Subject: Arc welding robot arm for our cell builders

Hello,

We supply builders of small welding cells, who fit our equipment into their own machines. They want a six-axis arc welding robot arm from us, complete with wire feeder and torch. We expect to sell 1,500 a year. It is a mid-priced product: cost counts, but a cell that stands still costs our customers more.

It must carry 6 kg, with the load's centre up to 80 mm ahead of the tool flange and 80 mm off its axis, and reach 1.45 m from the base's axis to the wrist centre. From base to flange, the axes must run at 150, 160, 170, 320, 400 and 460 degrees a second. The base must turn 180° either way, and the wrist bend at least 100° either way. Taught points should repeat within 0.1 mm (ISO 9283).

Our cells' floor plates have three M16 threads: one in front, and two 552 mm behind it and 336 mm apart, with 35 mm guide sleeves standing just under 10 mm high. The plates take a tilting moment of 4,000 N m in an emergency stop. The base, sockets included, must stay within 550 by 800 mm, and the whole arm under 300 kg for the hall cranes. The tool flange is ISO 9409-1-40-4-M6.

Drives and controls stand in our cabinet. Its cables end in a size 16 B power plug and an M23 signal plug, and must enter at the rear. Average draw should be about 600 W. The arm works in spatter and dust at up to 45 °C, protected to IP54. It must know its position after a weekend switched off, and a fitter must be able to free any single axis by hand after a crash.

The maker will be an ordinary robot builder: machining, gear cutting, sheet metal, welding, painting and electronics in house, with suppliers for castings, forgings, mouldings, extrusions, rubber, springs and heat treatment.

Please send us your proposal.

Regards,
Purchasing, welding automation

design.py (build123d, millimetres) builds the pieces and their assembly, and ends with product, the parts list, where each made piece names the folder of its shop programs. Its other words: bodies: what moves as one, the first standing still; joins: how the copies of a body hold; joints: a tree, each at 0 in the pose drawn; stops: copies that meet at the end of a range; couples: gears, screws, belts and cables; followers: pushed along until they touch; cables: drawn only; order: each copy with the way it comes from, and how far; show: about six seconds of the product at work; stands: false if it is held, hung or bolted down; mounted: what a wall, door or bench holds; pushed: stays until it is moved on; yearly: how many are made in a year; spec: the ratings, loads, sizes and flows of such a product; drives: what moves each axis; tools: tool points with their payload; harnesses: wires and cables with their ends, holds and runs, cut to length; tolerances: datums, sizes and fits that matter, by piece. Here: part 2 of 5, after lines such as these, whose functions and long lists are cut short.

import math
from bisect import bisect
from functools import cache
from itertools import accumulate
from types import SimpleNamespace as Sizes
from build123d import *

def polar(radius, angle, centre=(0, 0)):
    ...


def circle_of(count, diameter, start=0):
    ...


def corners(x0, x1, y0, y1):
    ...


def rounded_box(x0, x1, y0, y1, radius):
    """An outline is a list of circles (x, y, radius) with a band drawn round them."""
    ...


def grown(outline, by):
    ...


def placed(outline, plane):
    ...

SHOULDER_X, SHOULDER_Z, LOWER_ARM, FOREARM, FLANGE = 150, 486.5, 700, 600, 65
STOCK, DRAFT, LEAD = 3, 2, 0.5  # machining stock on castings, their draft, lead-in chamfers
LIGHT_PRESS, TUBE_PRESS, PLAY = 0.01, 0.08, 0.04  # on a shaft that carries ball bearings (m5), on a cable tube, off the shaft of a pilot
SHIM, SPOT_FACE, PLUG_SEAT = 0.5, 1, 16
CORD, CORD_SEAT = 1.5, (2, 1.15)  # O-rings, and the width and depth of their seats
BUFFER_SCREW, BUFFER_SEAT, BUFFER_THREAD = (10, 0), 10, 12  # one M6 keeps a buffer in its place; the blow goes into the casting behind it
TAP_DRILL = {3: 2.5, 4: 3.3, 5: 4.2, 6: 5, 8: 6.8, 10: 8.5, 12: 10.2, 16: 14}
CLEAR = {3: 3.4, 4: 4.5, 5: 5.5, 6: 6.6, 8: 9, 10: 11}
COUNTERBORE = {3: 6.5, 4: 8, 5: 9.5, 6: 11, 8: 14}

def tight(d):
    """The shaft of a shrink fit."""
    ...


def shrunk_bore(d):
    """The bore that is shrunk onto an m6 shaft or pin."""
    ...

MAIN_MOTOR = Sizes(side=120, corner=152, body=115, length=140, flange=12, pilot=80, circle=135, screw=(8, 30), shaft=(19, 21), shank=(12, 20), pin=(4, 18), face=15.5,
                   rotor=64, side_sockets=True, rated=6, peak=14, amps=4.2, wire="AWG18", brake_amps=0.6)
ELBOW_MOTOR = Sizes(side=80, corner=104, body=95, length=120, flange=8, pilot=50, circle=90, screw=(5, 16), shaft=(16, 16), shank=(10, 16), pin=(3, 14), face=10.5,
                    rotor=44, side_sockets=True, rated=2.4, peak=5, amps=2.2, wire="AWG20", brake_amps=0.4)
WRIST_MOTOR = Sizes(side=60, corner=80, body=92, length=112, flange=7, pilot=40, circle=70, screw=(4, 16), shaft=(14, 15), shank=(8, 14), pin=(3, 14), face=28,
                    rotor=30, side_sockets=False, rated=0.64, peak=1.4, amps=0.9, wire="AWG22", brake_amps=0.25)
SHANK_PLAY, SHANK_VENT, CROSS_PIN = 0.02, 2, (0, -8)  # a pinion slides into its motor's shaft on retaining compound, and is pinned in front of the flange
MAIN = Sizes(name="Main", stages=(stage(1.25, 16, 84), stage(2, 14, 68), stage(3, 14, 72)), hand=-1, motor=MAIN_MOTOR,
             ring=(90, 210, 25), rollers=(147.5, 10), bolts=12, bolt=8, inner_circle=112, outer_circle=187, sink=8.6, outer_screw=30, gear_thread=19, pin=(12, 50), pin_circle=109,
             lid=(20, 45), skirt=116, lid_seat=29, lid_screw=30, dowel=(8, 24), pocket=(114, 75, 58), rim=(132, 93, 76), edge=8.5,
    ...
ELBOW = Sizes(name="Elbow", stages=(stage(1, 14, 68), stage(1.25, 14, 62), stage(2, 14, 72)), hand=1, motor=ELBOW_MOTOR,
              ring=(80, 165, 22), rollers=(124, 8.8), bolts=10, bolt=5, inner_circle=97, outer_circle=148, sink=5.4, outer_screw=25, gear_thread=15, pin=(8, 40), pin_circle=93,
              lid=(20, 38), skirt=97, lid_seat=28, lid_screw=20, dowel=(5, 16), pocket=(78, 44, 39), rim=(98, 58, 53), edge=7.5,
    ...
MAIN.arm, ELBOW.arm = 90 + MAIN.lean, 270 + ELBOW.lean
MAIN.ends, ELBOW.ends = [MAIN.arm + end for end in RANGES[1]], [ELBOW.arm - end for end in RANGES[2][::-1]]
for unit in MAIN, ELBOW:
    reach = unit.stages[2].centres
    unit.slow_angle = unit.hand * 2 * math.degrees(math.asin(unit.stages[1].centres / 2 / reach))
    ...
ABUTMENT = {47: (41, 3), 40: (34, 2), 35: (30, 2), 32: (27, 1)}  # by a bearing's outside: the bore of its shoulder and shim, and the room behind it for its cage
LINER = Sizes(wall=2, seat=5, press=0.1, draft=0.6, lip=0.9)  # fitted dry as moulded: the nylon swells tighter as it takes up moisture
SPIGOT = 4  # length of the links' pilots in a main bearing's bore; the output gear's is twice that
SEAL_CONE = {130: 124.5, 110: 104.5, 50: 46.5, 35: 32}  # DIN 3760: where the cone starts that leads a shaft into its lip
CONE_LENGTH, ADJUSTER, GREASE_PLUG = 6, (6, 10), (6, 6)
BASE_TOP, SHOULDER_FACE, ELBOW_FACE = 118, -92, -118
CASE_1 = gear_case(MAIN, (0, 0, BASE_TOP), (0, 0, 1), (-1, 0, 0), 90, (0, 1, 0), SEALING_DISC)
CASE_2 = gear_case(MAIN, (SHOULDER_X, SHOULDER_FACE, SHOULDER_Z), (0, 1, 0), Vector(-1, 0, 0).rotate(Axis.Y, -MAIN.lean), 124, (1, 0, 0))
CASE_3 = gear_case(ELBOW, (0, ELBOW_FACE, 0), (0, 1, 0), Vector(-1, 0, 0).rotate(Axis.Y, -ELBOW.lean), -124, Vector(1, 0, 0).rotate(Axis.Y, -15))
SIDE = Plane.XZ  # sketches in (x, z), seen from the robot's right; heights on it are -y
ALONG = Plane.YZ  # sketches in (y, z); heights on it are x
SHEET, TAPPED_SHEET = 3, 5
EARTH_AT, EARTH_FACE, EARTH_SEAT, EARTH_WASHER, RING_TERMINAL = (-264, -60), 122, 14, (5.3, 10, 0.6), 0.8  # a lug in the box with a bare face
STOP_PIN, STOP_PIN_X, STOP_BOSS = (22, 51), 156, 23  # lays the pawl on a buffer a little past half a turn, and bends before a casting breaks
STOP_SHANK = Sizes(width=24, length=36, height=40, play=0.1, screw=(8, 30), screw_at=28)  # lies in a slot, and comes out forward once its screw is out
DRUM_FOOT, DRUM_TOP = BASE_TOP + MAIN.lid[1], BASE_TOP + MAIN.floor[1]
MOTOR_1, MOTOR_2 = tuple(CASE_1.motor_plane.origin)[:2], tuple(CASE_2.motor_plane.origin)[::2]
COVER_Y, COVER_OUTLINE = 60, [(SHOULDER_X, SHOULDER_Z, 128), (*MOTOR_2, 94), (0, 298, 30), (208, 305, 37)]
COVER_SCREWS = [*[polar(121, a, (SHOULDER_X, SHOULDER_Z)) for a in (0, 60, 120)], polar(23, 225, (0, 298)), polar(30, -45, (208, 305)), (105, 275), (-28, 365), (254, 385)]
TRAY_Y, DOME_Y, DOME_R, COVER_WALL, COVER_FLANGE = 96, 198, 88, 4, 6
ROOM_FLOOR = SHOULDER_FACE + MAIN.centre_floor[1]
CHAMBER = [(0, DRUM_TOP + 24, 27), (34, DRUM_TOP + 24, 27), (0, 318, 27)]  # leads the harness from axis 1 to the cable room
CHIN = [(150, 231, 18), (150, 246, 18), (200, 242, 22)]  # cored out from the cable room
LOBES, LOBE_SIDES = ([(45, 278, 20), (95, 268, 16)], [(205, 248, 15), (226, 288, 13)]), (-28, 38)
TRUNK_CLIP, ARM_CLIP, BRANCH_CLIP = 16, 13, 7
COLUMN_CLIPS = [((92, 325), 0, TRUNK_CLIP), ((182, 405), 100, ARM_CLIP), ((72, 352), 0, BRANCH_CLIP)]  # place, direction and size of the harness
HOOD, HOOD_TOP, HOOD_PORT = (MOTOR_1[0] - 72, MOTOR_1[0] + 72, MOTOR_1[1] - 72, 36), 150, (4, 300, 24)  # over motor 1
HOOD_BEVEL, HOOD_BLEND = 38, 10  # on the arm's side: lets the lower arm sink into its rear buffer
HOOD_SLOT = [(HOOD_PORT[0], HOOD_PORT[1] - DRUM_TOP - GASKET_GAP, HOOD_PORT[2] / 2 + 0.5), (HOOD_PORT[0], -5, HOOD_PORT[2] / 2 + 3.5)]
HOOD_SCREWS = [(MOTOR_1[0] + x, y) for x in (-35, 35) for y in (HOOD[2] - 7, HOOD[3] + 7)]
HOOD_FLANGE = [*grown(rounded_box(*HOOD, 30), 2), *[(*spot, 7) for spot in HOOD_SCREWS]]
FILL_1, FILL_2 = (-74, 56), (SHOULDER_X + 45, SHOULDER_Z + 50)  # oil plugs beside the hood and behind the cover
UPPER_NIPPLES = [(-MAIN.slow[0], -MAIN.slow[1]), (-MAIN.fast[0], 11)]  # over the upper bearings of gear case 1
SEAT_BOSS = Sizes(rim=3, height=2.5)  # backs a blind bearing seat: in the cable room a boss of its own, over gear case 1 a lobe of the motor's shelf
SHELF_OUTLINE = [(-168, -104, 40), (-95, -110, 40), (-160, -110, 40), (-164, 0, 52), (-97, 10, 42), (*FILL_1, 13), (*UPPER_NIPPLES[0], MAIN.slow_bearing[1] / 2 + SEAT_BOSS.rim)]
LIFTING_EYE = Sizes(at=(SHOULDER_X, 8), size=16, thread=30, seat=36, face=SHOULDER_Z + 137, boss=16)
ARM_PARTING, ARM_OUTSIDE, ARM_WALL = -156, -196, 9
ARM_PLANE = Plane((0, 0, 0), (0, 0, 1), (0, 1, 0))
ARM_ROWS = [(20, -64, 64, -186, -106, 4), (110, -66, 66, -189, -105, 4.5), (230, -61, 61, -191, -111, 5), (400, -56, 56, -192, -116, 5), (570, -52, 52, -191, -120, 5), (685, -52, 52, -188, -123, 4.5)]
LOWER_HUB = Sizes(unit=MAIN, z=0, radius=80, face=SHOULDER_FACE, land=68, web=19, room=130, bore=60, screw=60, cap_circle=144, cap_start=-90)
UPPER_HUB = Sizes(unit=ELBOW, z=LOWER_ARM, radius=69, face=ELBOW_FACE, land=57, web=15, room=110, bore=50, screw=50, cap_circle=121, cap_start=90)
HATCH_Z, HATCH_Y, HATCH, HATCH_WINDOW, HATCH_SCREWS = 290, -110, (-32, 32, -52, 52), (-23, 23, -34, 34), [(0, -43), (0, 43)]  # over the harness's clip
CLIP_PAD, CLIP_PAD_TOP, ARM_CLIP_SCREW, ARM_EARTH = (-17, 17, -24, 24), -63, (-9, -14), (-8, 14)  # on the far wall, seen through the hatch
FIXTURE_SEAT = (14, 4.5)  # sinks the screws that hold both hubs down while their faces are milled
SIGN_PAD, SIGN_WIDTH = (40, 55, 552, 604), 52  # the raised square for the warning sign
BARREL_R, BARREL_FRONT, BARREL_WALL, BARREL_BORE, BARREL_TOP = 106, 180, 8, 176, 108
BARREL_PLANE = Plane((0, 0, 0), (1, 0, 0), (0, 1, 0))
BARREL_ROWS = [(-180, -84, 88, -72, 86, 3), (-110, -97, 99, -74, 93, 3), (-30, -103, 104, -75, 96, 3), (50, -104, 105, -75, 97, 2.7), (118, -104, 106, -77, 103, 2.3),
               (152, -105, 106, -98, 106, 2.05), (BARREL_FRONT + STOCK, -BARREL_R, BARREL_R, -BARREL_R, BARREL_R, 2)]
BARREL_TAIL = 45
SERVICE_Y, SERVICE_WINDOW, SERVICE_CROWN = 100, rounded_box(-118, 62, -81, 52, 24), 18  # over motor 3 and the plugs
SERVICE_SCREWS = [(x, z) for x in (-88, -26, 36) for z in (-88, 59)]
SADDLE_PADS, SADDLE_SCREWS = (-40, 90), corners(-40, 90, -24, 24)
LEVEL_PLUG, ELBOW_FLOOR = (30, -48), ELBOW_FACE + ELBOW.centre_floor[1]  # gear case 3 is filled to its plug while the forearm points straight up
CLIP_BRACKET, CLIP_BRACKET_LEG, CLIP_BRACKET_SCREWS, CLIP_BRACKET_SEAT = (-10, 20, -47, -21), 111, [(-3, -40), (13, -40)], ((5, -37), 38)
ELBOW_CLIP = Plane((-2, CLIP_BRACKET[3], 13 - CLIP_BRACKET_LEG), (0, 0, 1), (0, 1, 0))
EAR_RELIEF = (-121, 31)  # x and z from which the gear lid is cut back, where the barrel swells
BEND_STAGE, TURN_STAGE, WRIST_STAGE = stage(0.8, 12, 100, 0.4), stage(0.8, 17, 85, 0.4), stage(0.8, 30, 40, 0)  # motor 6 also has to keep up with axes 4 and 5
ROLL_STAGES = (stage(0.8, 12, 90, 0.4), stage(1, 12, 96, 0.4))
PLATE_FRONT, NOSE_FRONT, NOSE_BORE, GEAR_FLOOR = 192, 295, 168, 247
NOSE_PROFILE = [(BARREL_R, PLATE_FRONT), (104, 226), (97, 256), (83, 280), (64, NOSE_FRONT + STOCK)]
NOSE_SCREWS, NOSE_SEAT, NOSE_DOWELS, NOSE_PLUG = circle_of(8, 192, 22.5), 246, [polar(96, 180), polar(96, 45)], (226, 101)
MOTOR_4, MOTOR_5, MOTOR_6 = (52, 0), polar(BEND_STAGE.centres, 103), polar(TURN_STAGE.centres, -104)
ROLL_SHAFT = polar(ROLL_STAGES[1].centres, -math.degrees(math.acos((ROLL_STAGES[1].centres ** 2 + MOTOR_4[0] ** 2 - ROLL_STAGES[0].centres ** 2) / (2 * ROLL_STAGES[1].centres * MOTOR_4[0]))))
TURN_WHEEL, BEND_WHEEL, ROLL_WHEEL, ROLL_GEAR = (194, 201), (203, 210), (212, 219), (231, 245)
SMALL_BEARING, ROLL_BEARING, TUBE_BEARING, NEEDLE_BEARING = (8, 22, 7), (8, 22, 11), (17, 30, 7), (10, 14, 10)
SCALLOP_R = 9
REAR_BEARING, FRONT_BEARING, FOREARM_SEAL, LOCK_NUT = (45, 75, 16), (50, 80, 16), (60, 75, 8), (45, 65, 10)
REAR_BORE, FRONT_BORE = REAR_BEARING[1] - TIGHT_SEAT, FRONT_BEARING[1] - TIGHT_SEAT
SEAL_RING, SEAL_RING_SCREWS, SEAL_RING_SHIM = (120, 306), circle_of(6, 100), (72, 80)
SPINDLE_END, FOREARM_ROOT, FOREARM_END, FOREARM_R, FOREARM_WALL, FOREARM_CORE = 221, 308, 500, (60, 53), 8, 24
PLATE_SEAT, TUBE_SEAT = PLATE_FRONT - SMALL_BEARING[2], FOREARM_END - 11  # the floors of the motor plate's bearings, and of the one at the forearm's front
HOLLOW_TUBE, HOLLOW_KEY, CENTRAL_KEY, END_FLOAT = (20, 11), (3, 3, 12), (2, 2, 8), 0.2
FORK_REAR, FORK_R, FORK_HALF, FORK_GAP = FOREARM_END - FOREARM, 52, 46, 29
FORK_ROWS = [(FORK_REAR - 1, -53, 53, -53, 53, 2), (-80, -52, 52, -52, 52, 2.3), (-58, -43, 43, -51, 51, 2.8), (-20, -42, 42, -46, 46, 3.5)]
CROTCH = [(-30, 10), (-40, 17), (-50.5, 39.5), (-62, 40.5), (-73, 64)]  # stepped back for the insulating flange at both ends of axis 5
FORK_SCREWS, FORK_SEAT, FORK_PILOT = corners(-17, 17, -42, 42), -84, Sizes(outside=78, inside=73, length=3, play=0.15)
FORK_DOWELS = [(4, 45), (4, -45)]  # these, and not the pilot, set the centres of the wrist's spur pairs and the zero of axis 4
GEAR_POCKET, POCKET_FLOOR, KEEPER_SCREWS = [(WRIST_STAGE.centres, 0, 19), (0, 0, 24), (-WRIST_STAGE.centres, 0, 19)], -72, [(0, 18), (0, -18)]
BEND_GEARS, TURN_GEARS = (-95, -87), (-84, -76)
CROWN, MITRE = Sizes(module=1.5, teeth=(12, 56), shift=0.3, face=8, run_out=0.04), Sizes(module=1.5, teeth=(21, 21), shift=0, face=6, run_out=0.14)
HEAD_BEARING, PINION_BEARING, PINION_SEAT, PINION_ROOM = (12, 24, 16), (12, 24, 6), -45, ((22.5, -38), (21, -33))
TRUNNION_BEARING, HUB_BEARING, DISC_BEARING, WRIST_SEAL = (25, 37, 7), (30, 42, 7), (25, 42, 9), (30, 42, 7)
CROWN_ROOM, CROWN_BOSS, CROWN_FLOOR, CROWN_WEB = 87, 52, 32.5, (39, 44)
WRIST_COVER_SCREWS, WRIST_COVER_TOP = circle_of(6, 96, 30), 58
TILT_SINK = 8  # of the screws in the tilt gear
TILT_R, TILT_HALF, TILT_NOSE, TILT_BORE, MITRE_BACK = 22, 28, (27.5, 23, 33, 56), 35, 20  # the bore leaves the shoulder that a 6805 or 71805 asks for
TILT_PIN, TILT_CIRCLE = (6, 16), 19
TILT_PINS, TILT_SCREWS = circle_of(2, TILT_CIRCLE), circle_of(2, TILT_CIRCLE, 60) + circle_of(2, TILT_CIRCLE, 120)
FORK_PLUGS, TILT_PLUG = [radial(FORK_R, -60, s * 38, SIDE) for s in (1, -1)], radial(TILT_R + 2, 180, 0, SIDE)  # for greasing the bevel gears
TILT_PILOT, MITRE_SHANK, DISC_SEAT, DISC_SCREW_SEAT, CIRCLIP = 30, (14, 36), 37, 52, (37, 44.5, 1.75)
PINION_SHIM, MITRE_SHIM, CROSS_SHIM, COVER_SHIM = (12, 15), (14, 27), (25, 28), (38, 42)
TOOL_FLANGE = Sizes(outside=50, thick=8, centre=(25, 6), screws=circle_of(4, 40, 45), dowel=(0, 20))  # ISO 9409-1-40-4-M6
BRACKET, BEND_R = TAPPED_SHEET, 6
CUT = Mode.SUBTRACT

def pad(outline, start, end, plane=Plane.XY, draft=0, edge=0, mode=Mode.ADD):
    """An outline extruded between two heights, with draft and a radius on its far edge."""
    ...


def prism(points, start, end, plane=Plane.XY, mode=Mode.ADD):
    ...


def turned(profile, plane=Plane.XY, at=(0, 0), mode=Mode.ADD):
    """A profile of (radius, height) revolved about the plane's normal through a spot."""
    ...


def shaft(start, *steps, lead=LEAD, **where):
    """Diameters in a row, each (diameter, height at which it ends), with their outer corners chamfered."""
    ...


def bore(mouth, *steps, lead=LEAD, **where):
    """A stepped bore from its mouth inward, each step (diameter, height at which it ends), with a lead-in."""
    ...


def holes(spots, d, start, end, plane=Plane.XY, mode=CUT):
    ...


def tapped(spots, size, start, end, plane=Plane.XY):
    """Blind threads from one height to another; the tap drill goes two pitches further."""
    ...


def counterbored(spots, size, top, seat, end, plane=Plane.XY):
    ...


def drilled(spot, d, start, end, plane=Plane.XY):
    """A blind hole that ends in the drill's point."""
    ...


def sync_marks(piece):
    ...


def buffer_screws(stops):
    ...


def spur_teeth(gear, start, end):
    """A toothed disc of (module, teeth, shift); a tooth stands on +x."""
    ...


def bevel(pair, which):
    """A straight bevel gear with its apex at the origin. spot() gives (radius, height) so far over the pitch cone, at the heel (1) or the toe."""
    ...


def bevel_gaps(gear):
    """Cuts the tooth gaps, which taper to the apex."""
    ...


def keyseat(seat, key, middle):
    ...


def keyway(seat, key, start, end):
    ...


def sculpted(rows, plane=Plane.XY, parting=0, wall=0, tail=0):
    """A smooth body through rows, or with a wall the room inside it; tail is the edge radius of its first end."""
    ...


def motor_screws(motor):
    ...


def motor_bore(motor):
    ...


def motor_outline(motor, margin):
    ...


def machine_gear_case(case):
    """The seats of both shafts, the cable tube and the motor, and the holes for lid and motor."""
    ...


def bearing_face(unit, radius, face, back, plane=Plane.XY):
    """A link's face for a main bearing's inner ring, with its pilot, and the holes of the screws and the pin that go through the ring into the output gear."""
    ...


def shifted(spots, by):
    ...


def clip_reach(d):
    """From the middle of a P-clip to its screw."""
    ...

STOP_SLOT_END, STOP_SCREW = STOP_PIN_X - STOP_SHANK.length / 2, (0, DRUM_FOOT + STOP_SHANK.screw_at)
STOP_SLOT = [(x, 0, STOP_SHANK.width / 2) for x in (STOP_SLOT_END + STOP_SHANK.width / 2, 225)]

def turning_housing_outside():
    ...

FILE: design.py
@cache
def turning_housing_room():
    with BuildPart() as room:
        pad(grown(COVER_OUTLINE, -14), -COVER_Y - STOCK, -ROOM_FLOOR, SIDE, edge=3)
        pad(motor_outline(MAIN_MOTOR, 1), -10, STOCK, CASE_2.motor_plane, mode=CUT)
        for spot, (_, outside, _), _ in MAIN.seats:
            pad([(*spot, outside / 2 + SEAT_BOSS.rim)], MAIN.centre_floor[1], MAIN.centre_floor[1] + SEAT_BOSS.height, CASE_2.plane, draft=DRAFT, mode=CUT)
        pad(CHAMBER, -ROOM_FLOOR - 2, 30, SIDE, edge=6)
        pad(CHIN, -ROOM_FLOOR - 2, 34, SIDE, edge=6)
        for lobe in LOBES:
            for y in LOBE_SIDES:
                pad(lobe, 0, -y, SIDE, edge=6)
        pad([(182, 250, 15), (186, 300, 15)], -ROOM_FLOOR - 5, -36, SIDE)
        for case in CASE_1, CASE_2:
            pad(MAIN.pocket_outline, MAIN.lid[1] - STOCK, MAIN.floor[0], case.plane, edge=3)
        pad([(LIFTING_EYE.at[0], LIFTING_EYE.face - under, LIFTING_EYE.boss) for under in (10, LIFTING_EYE.thread)], LIFTING_EYE.boss - LIFTING_EYE.at[1], 5 - ROOM_FLOOR, SIDE, mode=CUT)
    return room.part


@cache
def make_turning_housing():
    with BuildPart() as housing:
        add(turning_housing_outside())
        add(turning_housing_room(), mode=CUT)
        holes([(0, 0)], 500, DRUM_FOOT, DRUM_FOOT - 10)
        pad(grown(MAIN.rim_outline, 2), MAIN.lid[1], MAIN.lid[1] - 10, CASE_2.plane, mode=CUT)
        pad(grown(COVER_OUTLINE, 2), -COVER_Y, -COVER_Y - 10, SIDE, mode=CUT)
        pad(motor_outline(MAIN_MOTOR, 2), 0, 10, CASE_2.motor_plane, mode=CUT)
        pad(grown(SHELF_OUTLINE, 1), DRUM_TOP, DRUM_TOP + 10, mode=CUT)
        for case in CASE_1, CASE_2:
            machine_gear_case(case)
        pad(STOP_SLOT, DRUM_FOOT, DRUM_FOOT + STOP_SHANK.height + LEAD, mode=CUT)
        tapped([STOP_SCREW], STOP_SHANK.screw[0], STOP_SLOT_END + 1, STOP_PIN_X - STOP_SHANK.screw[1] - 2.5, ALONG)
        holes([LIFTING_EYE.at], LIFTING_EYE.seat, LIFTING_EYE.face, LIFTING_EYE.face + 10)
        tapped([LIFTING_EYE.at], LIFTING_EYE.size, LIFTING_EYE.face, LIFTING_EYE.face - LIFTING_EYE.thread)
        holes(UPPER_NIPPLES, 6, DRUM_TOP, DRUM_TOP - 8)
        tapped(HOOD_SCREWS[1::2], 5, DRUM_TOP, DRUM_TOP - 12)
        holes(HOOD_SCREWS[::2], 5, DRUM_TOP, DRUM_TOP - 30)
        tapped(COVER_SCREWS, 5, -COVER_Y, 12 - COVER_Y, SIDE)
        tapped([polar(clip_reach(d), way - 90, spot) for spot, way, d in COLUMN_CLIPS], 5, -ROOM_FLOOR, 12 - ROOM_FLOOR, SIDE)
        holes([HOOD_PORT[:2]], HOOD_PORT[2], -50, -15, ALONG)
        holes([FILL_1], 10, DRUM_TOP, BASE_TOP + MAIN.floor[0] - 1)
        holes([FILL_2], 10, -ROOM_FLOOR, 1 - SHOULDER_FACE - MAIN.floor[0], SIDE)
        holes([FILL_2], PLUG_SEAT, -ROOM_FLOOR, SPOT_FACE - ROOM_FLOOR, SIDE)
    return housing.part


def shoulder_cover_form(wall):
    """The cover's outside, or with a wall its inside; z = 0 is the joint face and the sketch is seen from the housing."""
    with BuildPart() as form:
        pad(grown(COVER_OUTLINE, -12 - wall), 0, COVER_Y - TRAY_Y + wall, draft=12, edge=9 - wall)
        pad([(*MOTOR_2, DOME_R - wall)], 0, COVER_Y - DOME_Y + 34 + wall, draft=1.5, edge=5 - wall)
        pad([(*MOTOR_2, DOME_R - 3 - wall)], 0, COVER_Y - DOME_Y + wall, draft=1.5, edge=18 - wall)
        if not wall:
            pad(COVER_OUTLINE, 0, -COVER_FLANGE, draft=3)
    return form.part


@cache
def make_shoulder_cover():
    with BuildPart() as cover:
        add(shoulder_cover_form(0))
        add(shoulder_cover_form(COVER_WALL), mode=CUT)
        holes(COVER_SCREWS, CLEAR[5], 0, -COVER_FLANGE)
    return cover.part


def motor_hood_form(wall):
    with BuildPart() as form:
        pad(grown(rounded_box(*HOOD, 30), -wall), 0, HOOD_TOP - wall, draft=1.5, edge=22 - wall)
        slope = Plane((MOTOR_1[0], HOOD[2] + HOOD_BEVEL, HOOD_TOP), z_dir=(0, -1, 1)).offset(-wall)
        split(bisect_by=slope, keep=Keep.BOTTOM)
        fillet(form.faces().filter_by(slope).edges(), HOOD_BLEND - wall)
        if not wall:
            pad(HOOD_FLANGE, 0, COVER_FLANGE, draft=3)
    return form.part


@cache
def make_motor_hood():
    with BuildPart() as hood:
        add(motor_hood_form(0))
        add(motor_hood_form(COVER_WALL), mode=CUT)
        holes(HOOD_SCREWS, CLEAR[5], 0, COVER_FLANGE)
        pad(HOOD_SLOT, HOOD[1] + 5, HOOD[1] - 15, ALONG, mode=CUT)
    return hood.part


# ================================================================ lower arm
def hub_plane(hub):
    """Heights on it are y."""
    return Plane((0, 0, hub.z), (0, 0, 1), (0, 1, 0))


HATCH_PLANE = Plane((0, HATCH_Y, HATCH_Z), (-1, 0, 0), (0, 1, 0))


@cache
def lower_arm_outside():
    with BuildPart() as arm:
        sculpted(ARM_ROWS, ARM_PLANE, ARM_PARTING)
        for hub, way in (LOWER_HUB, 1), (UPPER_HUB, -1):
            r, top = hub.radius, hub.face + SPIGOT + STOCK
            turned([(0, ARM_OUTSIDE - STOCK), (r - 2, ARM_OUTSIDE - STOCK), (r, ARM_PARTING), (r - 2, hub.face - 8), (r - 5, hub.face - 4), (hub.land, hub.face - 2), (hub.land - 1, top), (0, top)],
                   hub_plane(hub).rotated((0, 90 + 90 * way, 0)))
            lug = rounded_box(*(way * hub.unit.stop_radius + s * hub.unit.buffer[1] / 2 for s in (-1, 1)), -hub.unit.lug, hub.unit.lug, 4)
            pad(lug, hub.face - 20, hub.face + hub.unit.lid[0] - 3, hub_plane(hub), draft=1.5, edge=2)
            pad(rounded_box(*SIGN_PAD, 2), -ARM_PARTING, way * SIGN_WIDTH / 2 - ARM_PARTING, SIDE, draft=1.5)
        pad(rounded_box(*HATCH, 14), -20, STOCK, HATCH_PLANE, draft=DRAFT)
    return arm.part


@cache
def lower_arm_room():
    with BuildPart() as room:
        sculpted(ARM_ROWS, ARM_PLANE, ARM_PARTING, ARM_WALL)
        for hub in LOWER_HUB, UPPER_HUB:
            floor = hub.face - hub.web - 1
            holes([(0, 0)], hub.room + 12, floor, hub.face, hub_plane(hub))
            shaft(ARM_OUTSIDE - STOCK, (hub.room, floor), (hub.bore, hub.face + SPIGOT + STOCK), lead=0, plane=hub_plane(hub).rotated((0, 90, 0)))
        pad(rounded_box(*HATCH_WINDOW, 10), -30, STOCK, HATCH_PLANE)
        pad(rounded_box(*CLIP_PAD, 6), CLIP_PAD_TOP - 15, CLIP_PAD_TOP, HATCH_PLANE, mode=CUT)
    return room.part


def fixture_screws(hub):
    return hub.unit.inner_bolts[2::3]


def cap_screws(hub):
    return circle_of(3, hub.cap_circle, hub.cap_start - 90)


@cache
def make_lower_arm():
    with BuildPart() as arm:
        add(lower_arm_outside())
        add(lower_arm_room(), mode=CUT)
        for hub in LOWER_HUB, UPPER_HUB:
            plane = hub_plane(hub)
            bearing_face(hub.unit, hub.radius, hub.face, hub.face - hub.web, plane)
            for spot in fixture_screws(hub):
                drilled(spot, FIXTURE_SEAT[0], hub.face, hub.face - FIXTURE_SEAT[1], plane)
            holes([(0, 0)], 2 * hub.radius + 4, ARM_OUTSIDE, ARM_OUTSIDE - 10, plane)
            tapped(cap_screws(hub), 5, ARM_OUTSIDE, ARM_OUTSIDE + 11, plane)
        pad(rounded_box(*HATCH, 14), 0, 10, HATCH_PLANE, mode=CUT)
        holes(HATCH_SCREWS, 5, 0, -20, HATCH_PLANE)
        holes([ARM_EARTH], EARTH_SEAT, CLIP_PAD_TOP - SPOT_FACE, CLIP_PAD_TOP, HATCH_PLANE)
        tapped([ARM_CLIP_SCREW, ARM_EARTH], 5, CLIP_PAD_TOP, CLIP_PAD_TOP - 11, HATCH_PLANE)
        sync_marks("Lower arm")
    return arm.part


def cap_profile(hub):
    """A shallow dish, first its outside and then its inside; z = 0 is the joint face."""
    r = hub.radius - 2
    return [(r, 0), (r - 1, -5), (r - 5, -8), (r - 22, -11), (0, -12), (0, -8), (r - 23, -7), (r - 7, -4), (r - 5, 0)]


def cap_casting(hub):
    with BuildPart() as cap:
        turned(cap_profile(hub))
        for spot in cap_screws(hub):
            pad([(0.96 * spot[0], 0.96 * spot[1], 7)], -6.5, 0, draft=5)
    return cap.part


def hub_cap(hub):
    with BuildPart() as cap:
        add(cap_casting(hub))
        counterbored(cap_screws(hub), 5, -12, -SHEET, 0)
    return cap.part


@cache
def make_shoulder_cap():
    return hub_cap(LOWER_HUB)


@cache
def make_elbow_cap():
    return hub_cap(UPPER_HUB)


@cache
def make_arm_hatch():
    with BuildPart() as hatch:
        pad(grown(rounded_box(*HATCH, 14), -1), 0, SHEET)
        holes(HATCH_SCREWS, CLEAR[5], 0, SHEET)
    return hatch.part


# ================================================================ elbow housing
@cache
def elbow_housing_outside():
    with BuildPart() as housing:
        sculpted(BARREL_ROWS, BARREL_PLANE, tail=BARREL_TAIL)
        pad(grown(ELBOW.rim_outline, 2.5), -ELBOW_FACE, ELBOW.lid[1] - STOCK, CASE_3.plane, draft=1.5)
        pad(grown(ELBOW.rim_outline, 2.5), -ELBOW_FACE, 40 - ELBOW_FACE, CASE_3.plane, draft=30)
        pad(grown(SERVICE_WINDOW, 17), 0, -SERVICE_Y - STOCK, SIDE, draft=1.5)
        for x in SADDLE_PADS:
            for side in 36, -36:
                pad(rounded_box(x - 13, x + 13, 80, BARREL_TOP + STOCK + 1, 4), 0, side, SIDE, draft=DRAFT)
    return housing.part


@cache
def elbow_housing_room():
    plane = CASE_3.plane
    with BuildPart() as room:
        sculpted(BARREL_ROWS, BARREL_PLANE, wall=BARREL_WALL, tail=BARREL_TAIL)
        holes([(0, 0)], 300, BARREL_FRONT - 21, 200, ALONG)
        holes([(0, 0)], BARREL_BORE - 2 * STOCK, BARREL_FRONT - 23, BARREL_FRONT + STOCK, ALONG, Mode.ADD)
        pad(SERVICE_WINDOW, -40, -SERVICE_Y - STOCK, SIDE)
        pad(grown(ELBOW.rim_outline, 1), 0, ELBOW.centre_floor[1], plane, mode=CUT)
        pad(grown(ELBOW.rim_outline[1:], -4), 0, ELBOW.floor[1] - 1, plane, mode=CUT)
        holes([ELBOW.slow], ELBOW.slow_bearing[1] + 14, 0, ELBOW.floor[1] + 3, plane)
        pad(motor_outline(ELBOW_MOTOR, 1), -13, STOCK, CASE_3.motor_plane, mode=CUT)
        holes([(0, 0)], 38, -33, 0, CASE_3.motor_plane)
        holes(SADDLE_SCREWS, 20, 86, BARREL_TOP)
        pad(ELBOW.pocket_outline, ELBOW.lid[1] - STOCK, ELBOW.centre_floor[0], plane, edge=2)
        pad(grown(ELBOW.pocket_outline[1:], -0.5), ELBOW.lid[1], ELBOW.floor[0], plane, edge=2)
    return room.part


@cache
def make_elbow_housing():
    with BuildPart() as housing:
        add(elbow_housing_outside())
        add(elbow_housing_room(), mode=CUT)
        holes([(0, 0)], 300, BARREL_FRONT, 200, ALONG)
        pad(grown(ELBOW.rim_outline, 3), ELBOW.lid[1], ELBOW.lid[1] - 10, CASE_3.plane, mode=CUT)
        pad(grown(SERVICE_WINDOW, 17), -SERVICE_Y, -SERVICE_Y - 10, SIDE, mode=CUT)
        prism(corners(-150, 120, -90, 60), BARREL_TOP, BARREL_TOP + 10, mode=CUT)
        pad(motor_outline(ELBOW_MOTOR, 2), 0, STOCK + 1, CASE_3.motor_plane, mode=CUT)
        machine_gear_case(CASE_3)
        bore(BARREL_FRONT, (BARREL_BORE, BARREL_FRONT - 22), plane=ALONG)
        tapped(NOSE_SCREWS, 5, BARREL_FRONT, BARREL_FRONT - 15.5, ALONG)
        tapped(SERVICE_SCREWS, 5, -SERVICE_Y, 12 - SERVICE_Y, SIDE)
        tapped(SADDLE_SCREWS, 8, BARREL_TOP, BARREL_TOP - 15)
        for spots, size, (middle, seat) in (CLIP_BRACKET_SCREWS, 5, CLIP_BRACKET_SEAT), ([LEVEL_PLUG], 10, (LEVEL_PLUG, PLUG_SEAT)):
            holes(spots, size, -ELBOW_FLOOR, -ELBOW_FACE - ELBOW.centre_floor[0], SIDE)
            holes([middle], seat, -ELBOW_FLOOR, SPOT_FACE - ELBOW_FLOOR, SIDE)
    return housing.part


def service_cover_form(wall):
    with BuildPart() as form:
        pad(grown(SERVICE_WINDOW, 2 - wall), 0, wall - SERVICE_CROWN, draft=10, edge=10 - wall)
        if not wall:
            pad(grown(SERVICE_WINDOW, 14), 0, -COVER_FLANGE, draft=3)
    return form.part


@cache
def make_service_cover():
    with BuildPart() as cover:
        add(service_cover_form(0))
        add(service_cover_form(COVER_WALL), mode=CUT)
        holes(SERVICE_SCREWS, CLEAR[5], 0, -COVER_FLANGE)
    return cover.part


@cache
def make_clip_bracket():
    with BuildPart() as bracket:
        angle_plate(*CLIP_BRACKET[2:], CLIP_BRACKET_LEG, *CLIP_BRACKET[:2], ALONG)
        holes(CLIP_BRACKET_SCREWS, CLEAR[5], 0, BRACKET)
        holes([(0, clip_reach(ARM_CLIP))], 5, 0, -BRACKET, ELBOW_CLIP)
    return bracket.part


# ================================================================ gear units of axes 1 to 3
def lid_outline(unit, stops):
    (length, width, _), thick = unit.buffer, unit.abutment
    return unit.rim_outline + [circle for stop in stops for circle in placed(rounded_box(-thick - 4, length - 5, -width / 2 - 4, width / 2 + 4, 9), stop)]

def lid_casting(unit, stops):
    outline, top, (_, width, height) = lid_outline(unit, stops), unit.lid[1] + STOCK, unit.buffer
    abutments = [placed(rounded_box(-unit.abutment, 0, -width / 2, width / 2, 4), stop) for stop in stops]
    if unit is ELBOW:  # one wedge between both buffers, grown onto the skirt
        abutments = [[*abutments[0], *abutments[1], (*polar(unit.skirt + 1, sum(unit.ends) / 2 + 180), 5)]]
    with BuildPart() as lid:
        pad(outline, unit.lid[1] - 1, unit.lid[0], draft=1.5, edge=2)
        pad(outline, unit.lid[1] - 1, top, draft=1.5)
        pad([(0, 0, unit.skirt)], unit.lid[0] + 3, 3, draft=DRAFT, edge=2)
        for abutment in abutments:
            pad(abutment, unit.lid[0], unit.lid[0] - height, draft=1.5, edge=2)
        pad([(0, 0, unit.ring[1] / 2 - STOCK)], 2, unit.ring[2] - STOCK, draft=DRAFT, mode=CUT)
        pad([(0, 0, unit.hub_seal[0] / 2 + 3)], 2, top, draft=DRAFT, mode=CUT)
        pad(unit.pocket_outline, top, unit.lid[1] - 1, draft=10, mode=CUT)
    return lid.part


def gear_lid(name, unit, stops):
    """Closes the gear case, and carries the main bearing, the hub's seal, the outer bearings of both shafts and the buffers."""
    width, inside, grease = unit.ring[2], unit.lid[1], [polar(*unit.grease)]
    with BuildPart() as lid:
        add(lid_casting(unit, stops))
        holes([(0, 0)], 600, inside, inside + 10)
        # The main bearing's seat is oblong: a set screw pushes the bearing toward the slow shaft before its screws are tightened.
        pad(unit.ring_seat, 0, width, mode=CUT)
        pad(grown(unit.ring_seat, LEAD), 3, 3 + 2 * LEAD, draft=45, mode=CUT)
        holes([(0, 0)], ADJUSTER[0], -1, 15, unit.adjuster)
        bore(width, (unit.hub_seal[1] + 4, width + 1), (unit.hub_seal[1], width + 1 + unit.hub_seal[2]), (unit.hub_seal[0] + 10, inside), lead=0)
        for spot, (_, outside, deep), (start, _) in unit.seats:
            shoulder, room = ABUTMENT[outside]
            bore(inside - 1, (outside, start - deep - SHIM), (shoulder, start - deep - room), at=spot)
        # Grease goes from the nipple to the room behind the main bearing, through its rollers, and out under the lip on its outer side.
        holes([(0, 0)], 6, 1, -8, unit.nipple)
        drilled((0, 0), TAP_DRILL[6], 0, unit.grease[0] - unit.rim[0], unit.nipple)
        holes(grease, 3, width, width + 8)
        holes(grease, 10, width, width + 1)
        holes(unit.outer_bolts, unit.bolt, width, inside)
        counterbored(unit.screws, unit.bolt, 0, unit.lid_seat, inside)
        holes(unit.dowels, unit.dowel[0], 0, inside)
        holes([polar(*unit.plug)], 10, unit.lid[0], inside)
        holes([polar(*unit.plug)], PLUG_SEAT, unit.lid[0], unit.lid[0] + SPOT_FACE)
        if stops:
            tapped(buffer_screws(stops), 6, unit.lid[0], unit.lid[0] + BUFFER_THREAD)
        sync_marks(name)
    return lid.part


def gear_recess(unit):
    """The forged hollow between the hub and the rim of an output gear."""
    (inner, outer, deep), top = unit.recess, unit.output[1]
    return [(inner / 2 - 1, top + 5), (inner / 2 + deep / 5, top - deep), (outer / 2 - deep / 5, top - deep), (outer / 2 + 1, top + 5)]


def output_gear(unit):
    """Its holes are blind, so that no oil gets past the seals through them."""
    width, top, hub = unit.ring[2], unit.output[1], unit.hub_seal[0]
    with BuildPart() as gear:
        spur_teeth(unit.stages[2].wheel, *unit.output)
        shaft(width - 2 * SPIGOT, (unit.ring[0] + 2 * LIGHT_PRESS, width + 1))
        turned([(0, width), (SEAL_CONE[hub] / 2, width), (hub / 2, width + CONE_LENGTH), (hub / 2, top - 1), (0, top - 1)])
        turned(gear_recess(unit), mode=CUT)
        bore(top, (unit.tube_seal[1], top - unit.tube_seal[2]), (unit.gear_bore, width - 2 * SPIGOT))
        tapped(unit.inner_bolts, unit.bolt, width, width + unit.gear_thread)
        drilled(unit.pin_at, unit.pin[0], width, width + unit.pin_end)
    return gear.part


def key_middle(teeth):
    return sum(teeth) / 2


def slow_shaft(unit):
    (journal, _, width), (start, end) = unit.slow_bearing, unit.slow_span
    with BuildPart() as pinion:
        shaft(start - width, (journal, start), (tight(unit.slow_seat), end), (journal, end + width))
        keyseat(unit.slow_seat, unit.slow_key, key_middle(unit.middle))
        spur_teeth(unit.stages[2].pinion, unit.output[0] - 1, unit.middle[0] - 1)
    return pinion.part


def fast_shaft(unit):
    journal, _, width = unit.fast_bearing
    with BuildPart() as pinion:
        shaft(unit.lid[1] - width, (journal, unit.lid[1]), (unit.fast_body, unit.middle[1]), (tight(unit.fast_seat), unit.floor[0]), (journal, unit.floor[0] + width))
        keyseat(unit.fast_seat, unit.fast_key, key_middle(unit.first))
        spur_teeth(unit.stages[1].pinion, unit.middle[0] - 1, unit.first[0] - 1)
    return pinion.part


def wheel(gear, teeth, hub, ends, seat, key=None):
    """A spur wheel with its hub."""
    with BuildPart() as part:
        spur_teeth(gear, *teeth)
        shaft(ends[0], (hub, ends[1]), lead=0)
        for mouth, far in ends, ends[::-1]:
            bore(mouth, (seat, far))
        if key:
            keyway(seat, key, *ends)
    return part.part


def slow_wheel(unit):
    return wheel(unit.stages[1].wheel, unit.middle, unit.slow_hub, (unit.middle[0] - 1, unit.middle[1]), unit.slow_seat, unit.slow_key)


def fast_wheel(unit):
    return wheel(unit.stages[0].wheel, unit.first, unit.fast_hub, (unit.first[0] - 1, unit.first[1]), unit.fast_seat, unit.fast_key)


def motor_pinion(motor, gear, face=None):
    """z = 0 is the motor's flange. The air under the shank leaves by the vent and the pin's hole."""
    end = -motor.shaft[1]
    with BuildPart() as pinion:
        spur_teeth(gear, end - (face or motor.face), end)
        shaft(end - 1, (motor.shank[0] - SHANK_PLAY, end + motor.shank[1]))
        holes([CROSS_PIN], motor.pin[0], -motor.shank[0], motor.shank[0], ALONG)
        holes([(0, 0)], SHANK_VENT, CROSS_PIN[1], end + motor.shank[1])
    return pinion.part


def cable_tube(unit):
    """Leads the harness through the oil room."""
    outside, (floor, back), start = unit.tube_seal[0], unit.centre_floor, unit.output[0]
    with BuildPart() as tube:
        turned([(0, start), (SEAL_CONE[outside] / 2, start), (outside / 2, start + CONE_LENGTH), (outside / 2, floor), (0, floor)])
        shaft(floor - 1, (outside + 6, floor + 2), (outside + TUBE_PRESS, back))
        bore(back, (unit.tube_bore, start + 5), lead=1)
        bore(start, (unit.tube_bore, start + 6))
    return tube.part


def cable_liner(unit):
    """Keeps the turning harness off the tube, the output gear and the link. It stands on its collar, and is tight in the tube's rear end."""
    back, seat, collar, slope = unit.centre_floor[1], (unit.tube_bore + LINER.press) / 2, unit.tube_seal[0] / 2 - 0.5, math.tan(math.radians(LINER.draft))
    top, tip = back + LINER.wall, seat - slope * (back - LINER.seat - unit.liner_end)
    with BuildPart() as liner:
        turned([(tip - LINER.wall, unit.liner_end), (tip, unit.liner_end), (seat, back - LINER.seat), (seat, back), (collar, back), (collar, top),
                (tip - LINER.wall + slope * (top - unit.liner_end), top)])
        rims = liner.edges().filter_by(GeomType.CIRCLE).group_by(Axis.Z)
        fillet([rims[k].sort_by(SortBy.RADIUS)[0] for k in (0, -1)], LINER.lip)
    return liner.part


@cache
def make_main_gear_lid():
    return gear_lid("Main gear lid", MAIN, [])


@cache
def make_shoulder_gear_lid():
    return gear_lid("Shoulder gear lid", MAIN, MAIN.stops)


@cache
def make_main_output_gear():
    return output_gear(MAIN)


@cache
def make_main_slow_shaft():
    return slow_shaft(MAIN)


@cache
def make_main_fast_shaft():
    return fast_shaft(MAIN)


@cache
def make_main_slow_wheel():
    return slow_wheel(MAIN)


@cache
def make_main_fast_wheel():
    return fast_wheel(MAIN)


@cache
def make_main_cable_tube():
    return cable_tube(MAIN)


@cache
def make_main_cable_liner():
    return cable_liner(MAIN)


@cache
def make_main_pinion():
    return motor_pinion(MAIN_MOTOR, MAIN.stages[0].pinion)


@cache
def make_elbow_gear_lid():
    with BuildPart() as lid:
        add(gear_lid("Elbow gear lid", ELBOW, ELBOW.stops))
        prism(corners(-150, EAR_RELIEF[0], -80, 80), EAR_RELIEF[1], ELBOW.lid[1], mode=CUT)
    return lid.part


@cache
def make_elbow_output_gear():
    return output_gear(ELBOW)


@cache
def make_elbow_slow_shaft():
    return slow_shaft(ELBOW)


@cache
def make_elbow_fast_shaft():
    return fast_shaft(ELBOW)


@cache
def make_elbow_slow_wheel():
    return slow_wheel(ELBOW)


@cache
def make_elbow_fast_wheel():
    return fast_wheel(ELBOW)


@cache
def make_elbow_cable_tube():
    return cable_tube(ELBOW)


@cache
def make_elbow_cable_liner():
    return cable_liner(ELBOW)


@cache
def make_elbow_pinion():
    return motor_pinion(ELBOW_MOTOR, ELBOW.stages[0].pinion)


# ================================================================ drives of axes 4 to 6; z runs along the forearm from axis 3
WRIST_MOTORS = (MOTOR_4, MOTOR_5, MOTOR_6)
ROLL_KEY, ROLL_SEAT = (8, 7, 12), ROLL_BEARING[0] - SHANK_PLAY
FRONT_SEAT = NOSE_FRONT - SHIM - FRONT_BEARING[2]
BEARING_GAP = FRONT_SEAT - GEAR_FLOOR - REAR_BEARING[2]
BEND_HUB, TURN_HUB = (BEND_WHEEL[0], SPINDLE_END), (PLATE_FRONT, BEND_WHEEL[0] - 0.5)
BEND_BORE = TUBE_BEARING[0] - LIGHT_PRESS  # tight on the bearing's journal at every tolerance: its fit alone keeps the wheel on
NEEDLE_SEAT, TURN_SHOULDER = FOREARM + BEND_GEARS[1] - NEEDLE_BEARING[2], FOREARM + BEND_GEARS[1] + 0.5


@cache
def make_motor_plate():
    with BuildPart() as plate:
        shaft(BARREL_FRONT - 3, (BARREL_BORE - 0.25, BARREL_FRONT), (2 * BARREL_R, PLATE_FRONT))
        for spot in WRIST_MOTORS:
            bore(BARREL_FRONT - 3, (motor_bore(WRIST_MOTOR), BARREL_FRONT + 0.5), (18, PLATE_FRONT), at=spot)
            holes([spot], motor_bore(WRIST_MOTOR) + 2 * CORD_SEAT[0], BARREL_FRONT - 3, BARREL_FRONT - 3 + CORD_SEAT[1])
            holes(shifted(motor_screws(WRIST_MOTOR), spot), WRIST_MOTOR.screw[0], BARREL_FRONT - 3, PLATE_FRONT)
        for spot, floor in ((0, 0), PLATE_SEAT), (ROLL_SHAFT, PLATE_SEAT - END_FLOAT):
            bore(PLATE_FRONT, (SMALL_BEARING[1], floor), (SMALL_BEARING[1] - 5, floor - 1), at=spot)
        holes(NOSE_SCREWS, CLEAR[5], BARREL_FRONT, PLATE_FRONT)
        holes(NOSE_DOWELS, 5, BARREL_FRONT, PLATE_FRONT)
    return plate.part


@cache
def roll_housing_outside():
    with BuildPart() as housing:
        with BuildSketch(Plane.XZ):
            with BuildLine():
                Spline(*NOSE_PROFILE, tangents=((-0.04, 1), (-1, 0.75)))
                Polyline(NOSE_PROFILE[-1], (0, NOSE_FRONT + STOCK), (0, PLATE_FRONT - STOCK), (BARREL_R + 0.2, PLATE_FRONT - STOCK), NOSE_PROFILE[0])
            make_face()
        revolve(axis=Axis.Z)
        for x, y in NOSE_SCREWS:
            pad([(x, y, SCALLOP_R), (1.2 * x, 1.2 * y, SCALLOP_R + 3)], NOSE_SEAT + SPOT_FACE, NOSE_FRONT, draft=-3, mode=CUT)
    return housing.part


@cache
def roll_housing_casting():
    with BuildPart() as housing:
        add(roll_housing_outside())
        pad([(0, 0, NOSE_BORE / 2), (*ROLL_SHAFT, 41)], PLATE_FRONT - STOCK, GEAR_FLOOR, draft=3, edge=6, mode=CUT)
        pad([(0, 0, REAR_BEARING[1] / 2 - STOCK - 2)], GEAR_FLOOR - 1, NOSE_FRONT + 5, draft=DRAFT, mode=CUT)
    return housing.part


@cache
def make_roll_housing():
    with BuildPart() as housing:
        add(roll_housing_casting())
        holes([(0, 0)], 300, PLATE_FRONT, PLATE_FRONT - 10)
        holes([(0, 0)], 300, NOSE_FRONT, NOSE_FRONT + 10)
        bore(NOSE_FRONT, (FRONT_BORE, FRONT_SEAT), (REAR_BORE, GEAR_FLOOR))
        bore(GEAR_FLOOR, (ROLL_BEARING[1], GEAR_FLOOR + ROLL_BEARING[2]), (ROLL_BEARING[1] - 4, GEAR_FLOOR + ROLL_BEARING[2] + 1), at=ROLL_SHAFT)
        counterbored(NOSE_SCREWS, 5, NOSE_FRONT, NOSE_SEAT, PLATE_FRONT)
        holes(NOSE_DOWELS, 5, PLATE_FRONT, PLATE_FRONT + 8)
        tapped(SEAL_RING_SCREWS, 5, NOSE_FRONT, NOSE_FRONT - 13)
        holes([(0, NOSE_PLUG[0])], 16, -NOSE_PLUG[1], -BARREL_R - 1, SIDE)
        holes([(0, NOSE_PLUG[0])], 10, -NOSE_PLUG[1], -70, SIDE)
    return housing.part


@cache
def make_seal_ring():
    with BuildPart() as ring:
        shaft(NOSE_FRONT, SEAL_RING, lead=1)
        bore(SEAL_RING[1], (FOREARM_SEAL[1], SEAL_RING[1] - FOREARM_SEAL[2]), (FOREARM_SEAL[1] - 3, NOSE_FRONT))
        counterbored(SEAL_RING_SCREWS, 5, SEAL_RING[1], NOSE_FRONT + 5, NOSE_FRONT)
        sync_marks("Seal ring")
    return ring.part


def forearm_room():
    root, end, core = FOREARM_R[0] - FOREARM_WALL - 1, FOREARM_R[1] - FOREARM_WALL, FOREARM_CORE / 2
    return [(0, SPINDLE_END - 40), (core, SPINDLE_END - 40), (core, FOREARM_ROOT + 6), (root - 6, FOREARM_ROOT + 16), (root, FOREARM_ROOT + 24), (end, FOREARM_END - 30), (end - 10, FOREARM_END - 22),
            (core, FOREARM_END - 16), (core, FOREARM_END + 40), (0, FOREARM_END + 40)]


def forearm_skin():
    """The part of the forearm that stays as cast."""
    return [(FOREARM_R[0], FOREARM_ROOT), (FOREARM_R[0], FOREARM_ROOT + 14), (FOREARM_R[0] - 2, FOREARM_ROOT + 30), (FOREARM_R[1] - 1, FOREARM_END - 34), (FOREARM_R[1], FOREARM_END - 22), (FOREARM_R[1], FOREARM_END)]


@cache
def make_forearm_tube():
    with BuildPart() as tube:
        turned([(0, FOREARM_ROOT), *forearm_skin(), (0, FOREARM_END)])
        shaft(SPINDLE_END, (REAR_BEARING[0], FRONT_SEAT + LEAD), (FRONT_BEARING[0], FRONT_SEAT + FRONT_BEARING[2]), (FOREARM_SEAL[0], FOREARM_ROOT + 1))  # the end is threaded M45 x 1.5
        shaft(FOREARM_END - 1, (FORK_PILOT.outside - FORK_PILOT.play, FOREARM_END + FORK_PILOT.length))
        bore(FOREARM_END + FORK_PILOT.length, (FORK_PILOT.inside, FOREARM_END))
        turned(forearm_room(), mode=CUT)
        for mouth, floor, way in (SPINDLE_END, SPINDLE_END + TUBE_BEARING[2] + END_FLOAT, 1), (FOREARM_END, TUBE_SEAT, -1):
            bore(mouth, (TUBE_BEARING[1], floor), (TUBE_BEARING[1] - 3, floor + way))
        keyseat(REAR_BEARING[0], ROLL_KEY, key_middle(ROLL_GEAR) + 2)
        tapped(FORK_SCREWS, 6, FOREARM_END, FOREARM_END - 16)
        holes(FORK_DOWELS, ELBOW.dowel[0], FOREARM_END, FOREARM_END - ELBOW.dowel[1] / 2)
        sync_marks("Forearm tube")
    return tube.part


def sleeve(inside, outside, length):
    with BuildPart() as ring:
        shaft(0, (outside, length), lead=0)
        bore(0, (inside, length), lead=0)
    return ring.part


@cache
def make_spindle_spacer():
    return sleeve(REAR_BEARING[0] + 0.2, 56, BEARING_GAP)


@cache
def make_housing_spacer():
    """Ground to length together with the spindle spacer, so that the bearings keep the preload that they are sold with."""
    return sleeve(68, REAR_BEARING[1] - 0.15, BEARING_GAP)


@cache
def make_roll_gear():
    return wheel(ROLL_STAGES[1].wheel, ROLL_GEAR, 55, (ROLL_GEAR[0], GEAR_FLOOR), REAR_BEARING[0], ROLL_KEY)


@cache
def make_roll_shaft():
    """Its front journal slides into the bearing on retaining compound: that bearing lies in a blind seat behind the roll gear, where nothing can back its inner ring."""
    with BuildPart() as pinion:
        shaft(PLATE_SEAT, (SMALL_BEARING[0], PLATE_FRONT), (tight(10), GEAR_FLOOR), (ROLL_SEAT, GEAR_FLOOR + ROLL_BEARING[2]))
        spur_teeth(ROLL_STAGES[1].pinion, ROLL_GEAR[0] - 1, ROLL_GEAR[1] + 1)
    return pinion.part


@cache
def make_roll_wheel():
    return wheel(ROLL_STAGES[0].wheel, ROLL_WHEEL, 20, (ROLL_WHEEL[0], ROLL_GEAR[0] - 1), 10)


@cache
def make_bend_wheel():
    return wheel(BEND_STAGE.wheel, BEND_WHEEL, 24, BEND_HUB, BEND_BORE, HOLLOW_KEY)


@cache
def make_turn_wheel():
    return wheel(TURN_STAGE.wheel, TURN_WHEEL, 14, TURN_HUB, SMALL_BEARING[0], CENTRAL_KEY)


@cache
def make_wrist_pinion():
    return motor_pinion(WRIST_MOTOR, BEND_STAGE.pinion)


@cache
def make_short_pinion():
    return motor_pinion(WRIST_MOTOR, TURN_STAGE.pinion, TURN_WHEEL[1] + 1 - PLATE_FRONT)


@cache
def make_hollow_shaft():
    seat = TUBE_BEARING[0] + LIGHT_PRESS
    with BuildPart() as tube:
        shaft(BEND_HUB[0], (seat, SPINDLE_END + TUBE_BEARING[2]), (HOLLOW_TUBE[0], TUBE_SEAT), (seat, NEEDLE_SEAT - 0.5))
        holes([(0, 0)], HOLLOW_TUBE[1], BEND_HUB[0], NEEDLE_SEAT)
        keyseat(TUBE_BEARING[0], HOLLOW_KEY, key_middle(BEND_HUB))
    return tube.part


@cache
def make_central_shaft():
    """The needles run on the shafting's own hard, ground skin."""
    seat = SMALL_BEARING[0] + LIGHT_PRESS
    with BuildPart() as rod:
        shaft(PLATE_SEAT, (seat, TURN_HUB[1]), (NEEDLE_BEARING[0], TURN_SHOULDER), (seat, FOREARM + TURN_GEARS[1]), lead=0.3)
        keyseat(SMALL_BEARING[0], CENTRAL_KEY, key_middle(TURN_HUB))
    return rod.part


# ================================================================ wrist; heights are measured from its centre
@cache
def make_bend_gear():
    """Shrunk onto the hollow shaft's end; the central shaft's needle bearing sits in its own ground bore."""
    back = TUBE_SEAT + TUBE_BEARING[2] - FOREARM
    with BuildPart() as gear:
        add(wheel(WRIST_STAGE.pinion, BEND_GEARS, 21.5, (back, BEND_GEARS[1]), NEEDLE_BEARING[1]), clean=False)
        bore(back, (shrunk_bore(TUBE_BEARING[0]), NEEDLE_SEAT - FOREARM))
    return gear.part


@cache
def make_turn_gear():
    return wheel(WRIST_STAGE.pinion, TURN_GEARS, 16, (TURN_SHOULDER - FOREARM, TURN_GEARS[1]), shrunk_bore(SMALL_BEARING[0]))


@cache
def make_secondary_wheel():
    """Its teeth lie off centre: one way round it meets the turn gear, the other way the bend gear."""
    return wheel(WRIST_STAGE.wheel, TURN_GEARS, 16, (BEND_GEARS[0] + TURN_GEARS[1] - POCKET_FLOOR, POCKET_FLOOR), shrunk_bore(PINION_BEARING[0]))


@cache
def make_secondary_shaft():
    gear = bevel(CROWN, 0)
    toe, heel = gear.spot(gear.tip, gear.toe), gear.spot(gear.tip)
    with BuildPart() as pinion:
        turned([(0, toe[1]), toe, heel, (heel[0], heel[1] + 1), (0, heel[1] + 1)])
        bevel_gaps(gear)
        shaft(heel[1] + 1, (PINION_SHIM[1], -PINION_SEAT - SHIM), lead=0)
        shaft(-PINION_SEAT - 2, (PINION_BEARING[0] + LIGHT_PRESS, -FORK_REAR - 1))
    return pinion.part


@cache
def make_pinion_spacer():
    return sleeve(20, PINION_BEARING[1] - 0.1, PINION_SEAT - POCKET_FLOOR - HEAD_BEARING[2] - PINION_BEARING[2])


@cache
def make_bearing_keeper():
    with BuildPart() as keeper:
        pad(grown(GEAR_POCKET, -1), 0, 2)
        holes([(s * WRIST_STAGE.centres, 0) for s in (1, -1)], 20, 0, 2)
        holes(KEEPER_SCREWS, CLEAR[3], 0, 2)
    return keeper.part


def crown_gear(*hub):
    """A dished crown wheel. z = 0 is its apex, on the secondary shaft's axis; the steps of its hub are given from the wrist's centre."""
    gear, apex = bevel(CROWN, 1), WRIST_STAGE.centres
    (web, back), toe, heel = (y - apex for y in CROWN_WEB), gear.spot(gear.tip, gear.toe), gear.spot(gear.tip)
    turned([(0, web), (toe[0] + toe[1] - web, web), toe, heel, (heel[0], back), (0, back)])
    bevel_gaps(gear)
    shaft(hub[0] - apex, *[(d, y - apex) for d, y in hub[1:]], (34, back + 1), (HUB_BEARING[0], back + 1 + HUB_BEARING[2]))


@cache
def make_tilt_gear():
    with BuildPart() as gear:
        crown_gear(TILT_HALF - 2, (TILT_PILOT - PLAY / 2, CROWN_WEB[0] + 1))
        counterbored(TILT_SCREWS, 4, 30, CROWN_WEB[1] + 1 + HUB_BEARING[2] - TILT_SINK - WRIST_STAGE.centres, -5)
        holes(TILT_PINS, TILT_PIN[0], -5, 30)
    return gear.part


@cache
def make_cross_gear():
    with BuildPart() as gear:
        crown_gear(MITRE_BACK, (TRUNNION_BEARING[0], MITRE_BACK + TRUNNION_BEARING[2] + SHIM), (HUB_BEARING[0], CROWN_WEB[0] + 1))
        bore(MITRE_BACK - WRIST_STAGE.centres, (MITRE_SHANK[0], 30))
    return gear.part


@cache
def make_mitre_gear():
    gear = bevel(MITRE, 0)
    toe, heel, under = gear.spot(gear.tip, gear.toe), gear.spot(gear.tip), gear.spot(gear.under)
    with BuildPart() as mitre:
        turned([(0, toe[1]), toe, heel, under, (MITRE_SHIM[1] / 2, under[1]), (MITRE_SHIM[1] / 2, MITRE_BACK - SHIM), (0, MITRE_BACK - SHIM)])
        bevel_gaps(gear)
        shaft(MITRE_BACK - 2, (tight(MITRE_SHANK[0]), MITRE_SHANK[1]))
        tapped([(0, 0)], 6, MITRE_SHANK[1], MITRE_SHANK[1] - 12)
    return mitre.part


@cache
def wrist_fork_casting():
    with BuildPart() as fork:
        sculpted(FORK_ROWS)
        holes([(0, 0)], 2 * FORK_R, -FORK_HALF - 1, FORK_HALF + 1, SIDE, Mode.ADD)
        prism([*CROTCH, (70, CROTCH[-1][1]), (70, -CROTCH[-1][1]), *[(x, -z) for x, z in CROTCH[::-1]]], -FORK_GAP, FORK_GAP, SIDE, CUT)
    return fork.part


@cache
def make_wrist_fork():
    seat = CROWN_WEB[0] - 1
    with BuildPart() as fork:
        add(wrist_fork_casting())
        holes([(0, 0)], 150, FORK_REAR, FORK_REAR - 5, ALONG)
        pad(GEAR_POCKET, FORK_REAR, POCKET_FLOOR, ALONG, mode=CUT)
        bore(FORK_REAR, (FORK_PILOT.outside, FORK_REAR + FORK_PILOT.length + LEAD), plane=ALONG)
        for side in 1, -1:
            holes([(0, 0)], 2 * FORK_R + 2, side * FORK_HALF, side * 60, SIDE)
            turned([(r, side * y) for r, y in ((0, seat), (CROWN_BOSS / 2, seat), (CROWN_BOSS / 2, CROWN_FLOOR), (CROWN_ROOM / 2, CROWN_FLOOR), (CROWN_ROOM / 2, 60), (0, 60))], SIDE, mode=CUT)
            bore(side * seat, (HUB_BEARING[1], side * (seat - HUB_BEARING[2])), (HUB_BEARING[1] - 3, side * FORK_GAP), plane=SIDE)
            tapped(WRIST_COVER_SCREWS, 3, side * FORK_HALF, side * (FORK_HALF - 9), SIDE)
            bore(POCKET_FLOOR, (PINION_BEARING[1], PINION_SEAT), *PINION_ROOM, plane=ALONG, at=(side * WRIST_STAGE.centres, 0))
        counterbored(FORK_SCREWS, 6, -40, FORK_SEAT, FORK_REAR, ALONG)
        holes(FORK_DOWELS, ELBOW.dowel[0], FORK_REAR, FORK_REAR + ELBOW.dowel[1] / 2 + 1.5, ALONG)
        tapped(KEEPER_SCREWS, 3, POCKET_FLOOR, POCKET_FLOOR + 8, ALONG)
        for plane in FORK_PLUGS:
            holes([(0, 0)], GREASE_PLUG[0], 1, -10, plane)
        sync_marks("Wrist fork")
    return fork.part


@cache
def make_wrist_cover():
    inner = CROWN_WEB[1] + 1
    with BuildPart() as cover:
        turned([(0, inner - 0.5), ((CROWN_ROOM - PLAY) / 2 - LEAD, inner - 0.5), ((CROWN_ROOM - PLAY) / 2, inner), ((CROWN_ROOM - PLAY) / 2, FORK_HALF), (FORK_R, FORK_HALF), (FORK_R, FORK_HALF + 2.5),
                (FORK_R - LEAD, FORK_HALF + 3), (43, FORK_HALF + 3), (34, WRIST_COVER_TOP), (0, WRIST_COVER_TOP)])
        bore(inner - 0.5, (HUB_BEARING[1], inner + HUB_BEARING[2] + SHIM), (COVER_SHIM[0], WRIST_COVER_TOP - 2.5))
        holes(WRIST_COVER_SCREWS, CLEAR[3], FORK_HALF, FORK_HALF + 3)
    return cover.part


@cache
def tilt_housing_casting():
    radius, neck, shoulder, end = TILT_NOSE
    with BuildPart() as housing:
        holes([(0, 0)], 2 * TILT_R, -TILT_HALF - 1, TILT_HALF + 1, SIDE, Mode.ADD)
        turned([(0, 0), (TILT_R - 1, 0), (TILT_R - 0.5, neck - 1), (radius, shoulder), (radius, end + 1), (0, end + 1)], ALONG)
    return housing.part


@cache
def make_tilt_housing():
    groove = DISC_SEAT + DISC_BEARING[2] + SHIM
    with BuildPart() as housing:
        add(tilt_housing_casting())
        for side in 1, -1:
            holes([(0, 0)], 2 * TILT_R + 2, side * TILT_HALF, side * 40, SIDE)
        holes([(0, 0)], 70, TILT_NOSE[3], 70, ALONG)
        bore(TILT_HALF, (TRUNNION_BEARING[1], MITRE_BACK), (TILT_BORE, -18.5), plane=SIDE)
        bore(-TILT_HALF, (TILT_PILOT, 2 - TILT_HALF), plane=SIDE)
        bore(TILT_NOSE[3], (DISC_BEARING[1], DISC_SEAT - 3), (TRUNNION_BEARING[1], MITRE_BACK), (TILT_BORE - 0.2, 5), plane=ALONG)
        holes([(0, 0)], CIRCLIP[1], groove, groove + CIRCLIP[2] + 0.1, ALONG)  # DIN 472
        holes(TILT_SCREWS, 4, -18, -TILT_HALF, SIDE)
        holes(TILT_PINS, TILT_PIN[0], -MITRE_BACK, -TILT_HALF, SIDE)
        holes([(0, 0)], GREASE_PLUG[0], 0, -8, TILT_PLUG)
        sync_marks("Tilt housing")
    return housing.part


@cache
def make_tool_disc():
    """It ends short of the mitre gear, so that the screw in its middle draws the two angular contact bearings against their spacers."""
    back = FLANGE - TOOL_FLANGE.thick
    with BuildPart() as disc:
        shaft(MITRE_BACK + SHIM, (DISC_BEARING[0], DISC_SEAT + DISC_BEARING[2]), (WRIST_SEAL[0], back), (TOOL_FLANGE.outside, FLANGE))
        bore(FLANGE, (TOOL_FLANGE.centre[0], FLANGE - TOOL_FLANGE.centre[1]), (COUNTERBORE[6], DISC_SCREW_SEAT), (CLEAR[6], MITRE_BACK))
        bore(MITRE_BACK + SHIM, (MITRE_SHANK[0], MITRE_SHANK[1] + 1))
        holes([*TOOL_FLANGE.screws, TOOL_FLANGE.dowel], 6, back, FLANGE)
        sync_marks("Tool disc")
    return disc.part


@cache
def make_disc_spacer():
    return sleeve(DISC_BEARING[0] + 0.1, 29, DISC_SEAT - MITRE_BACK - TRUNNION_BEARING[2])
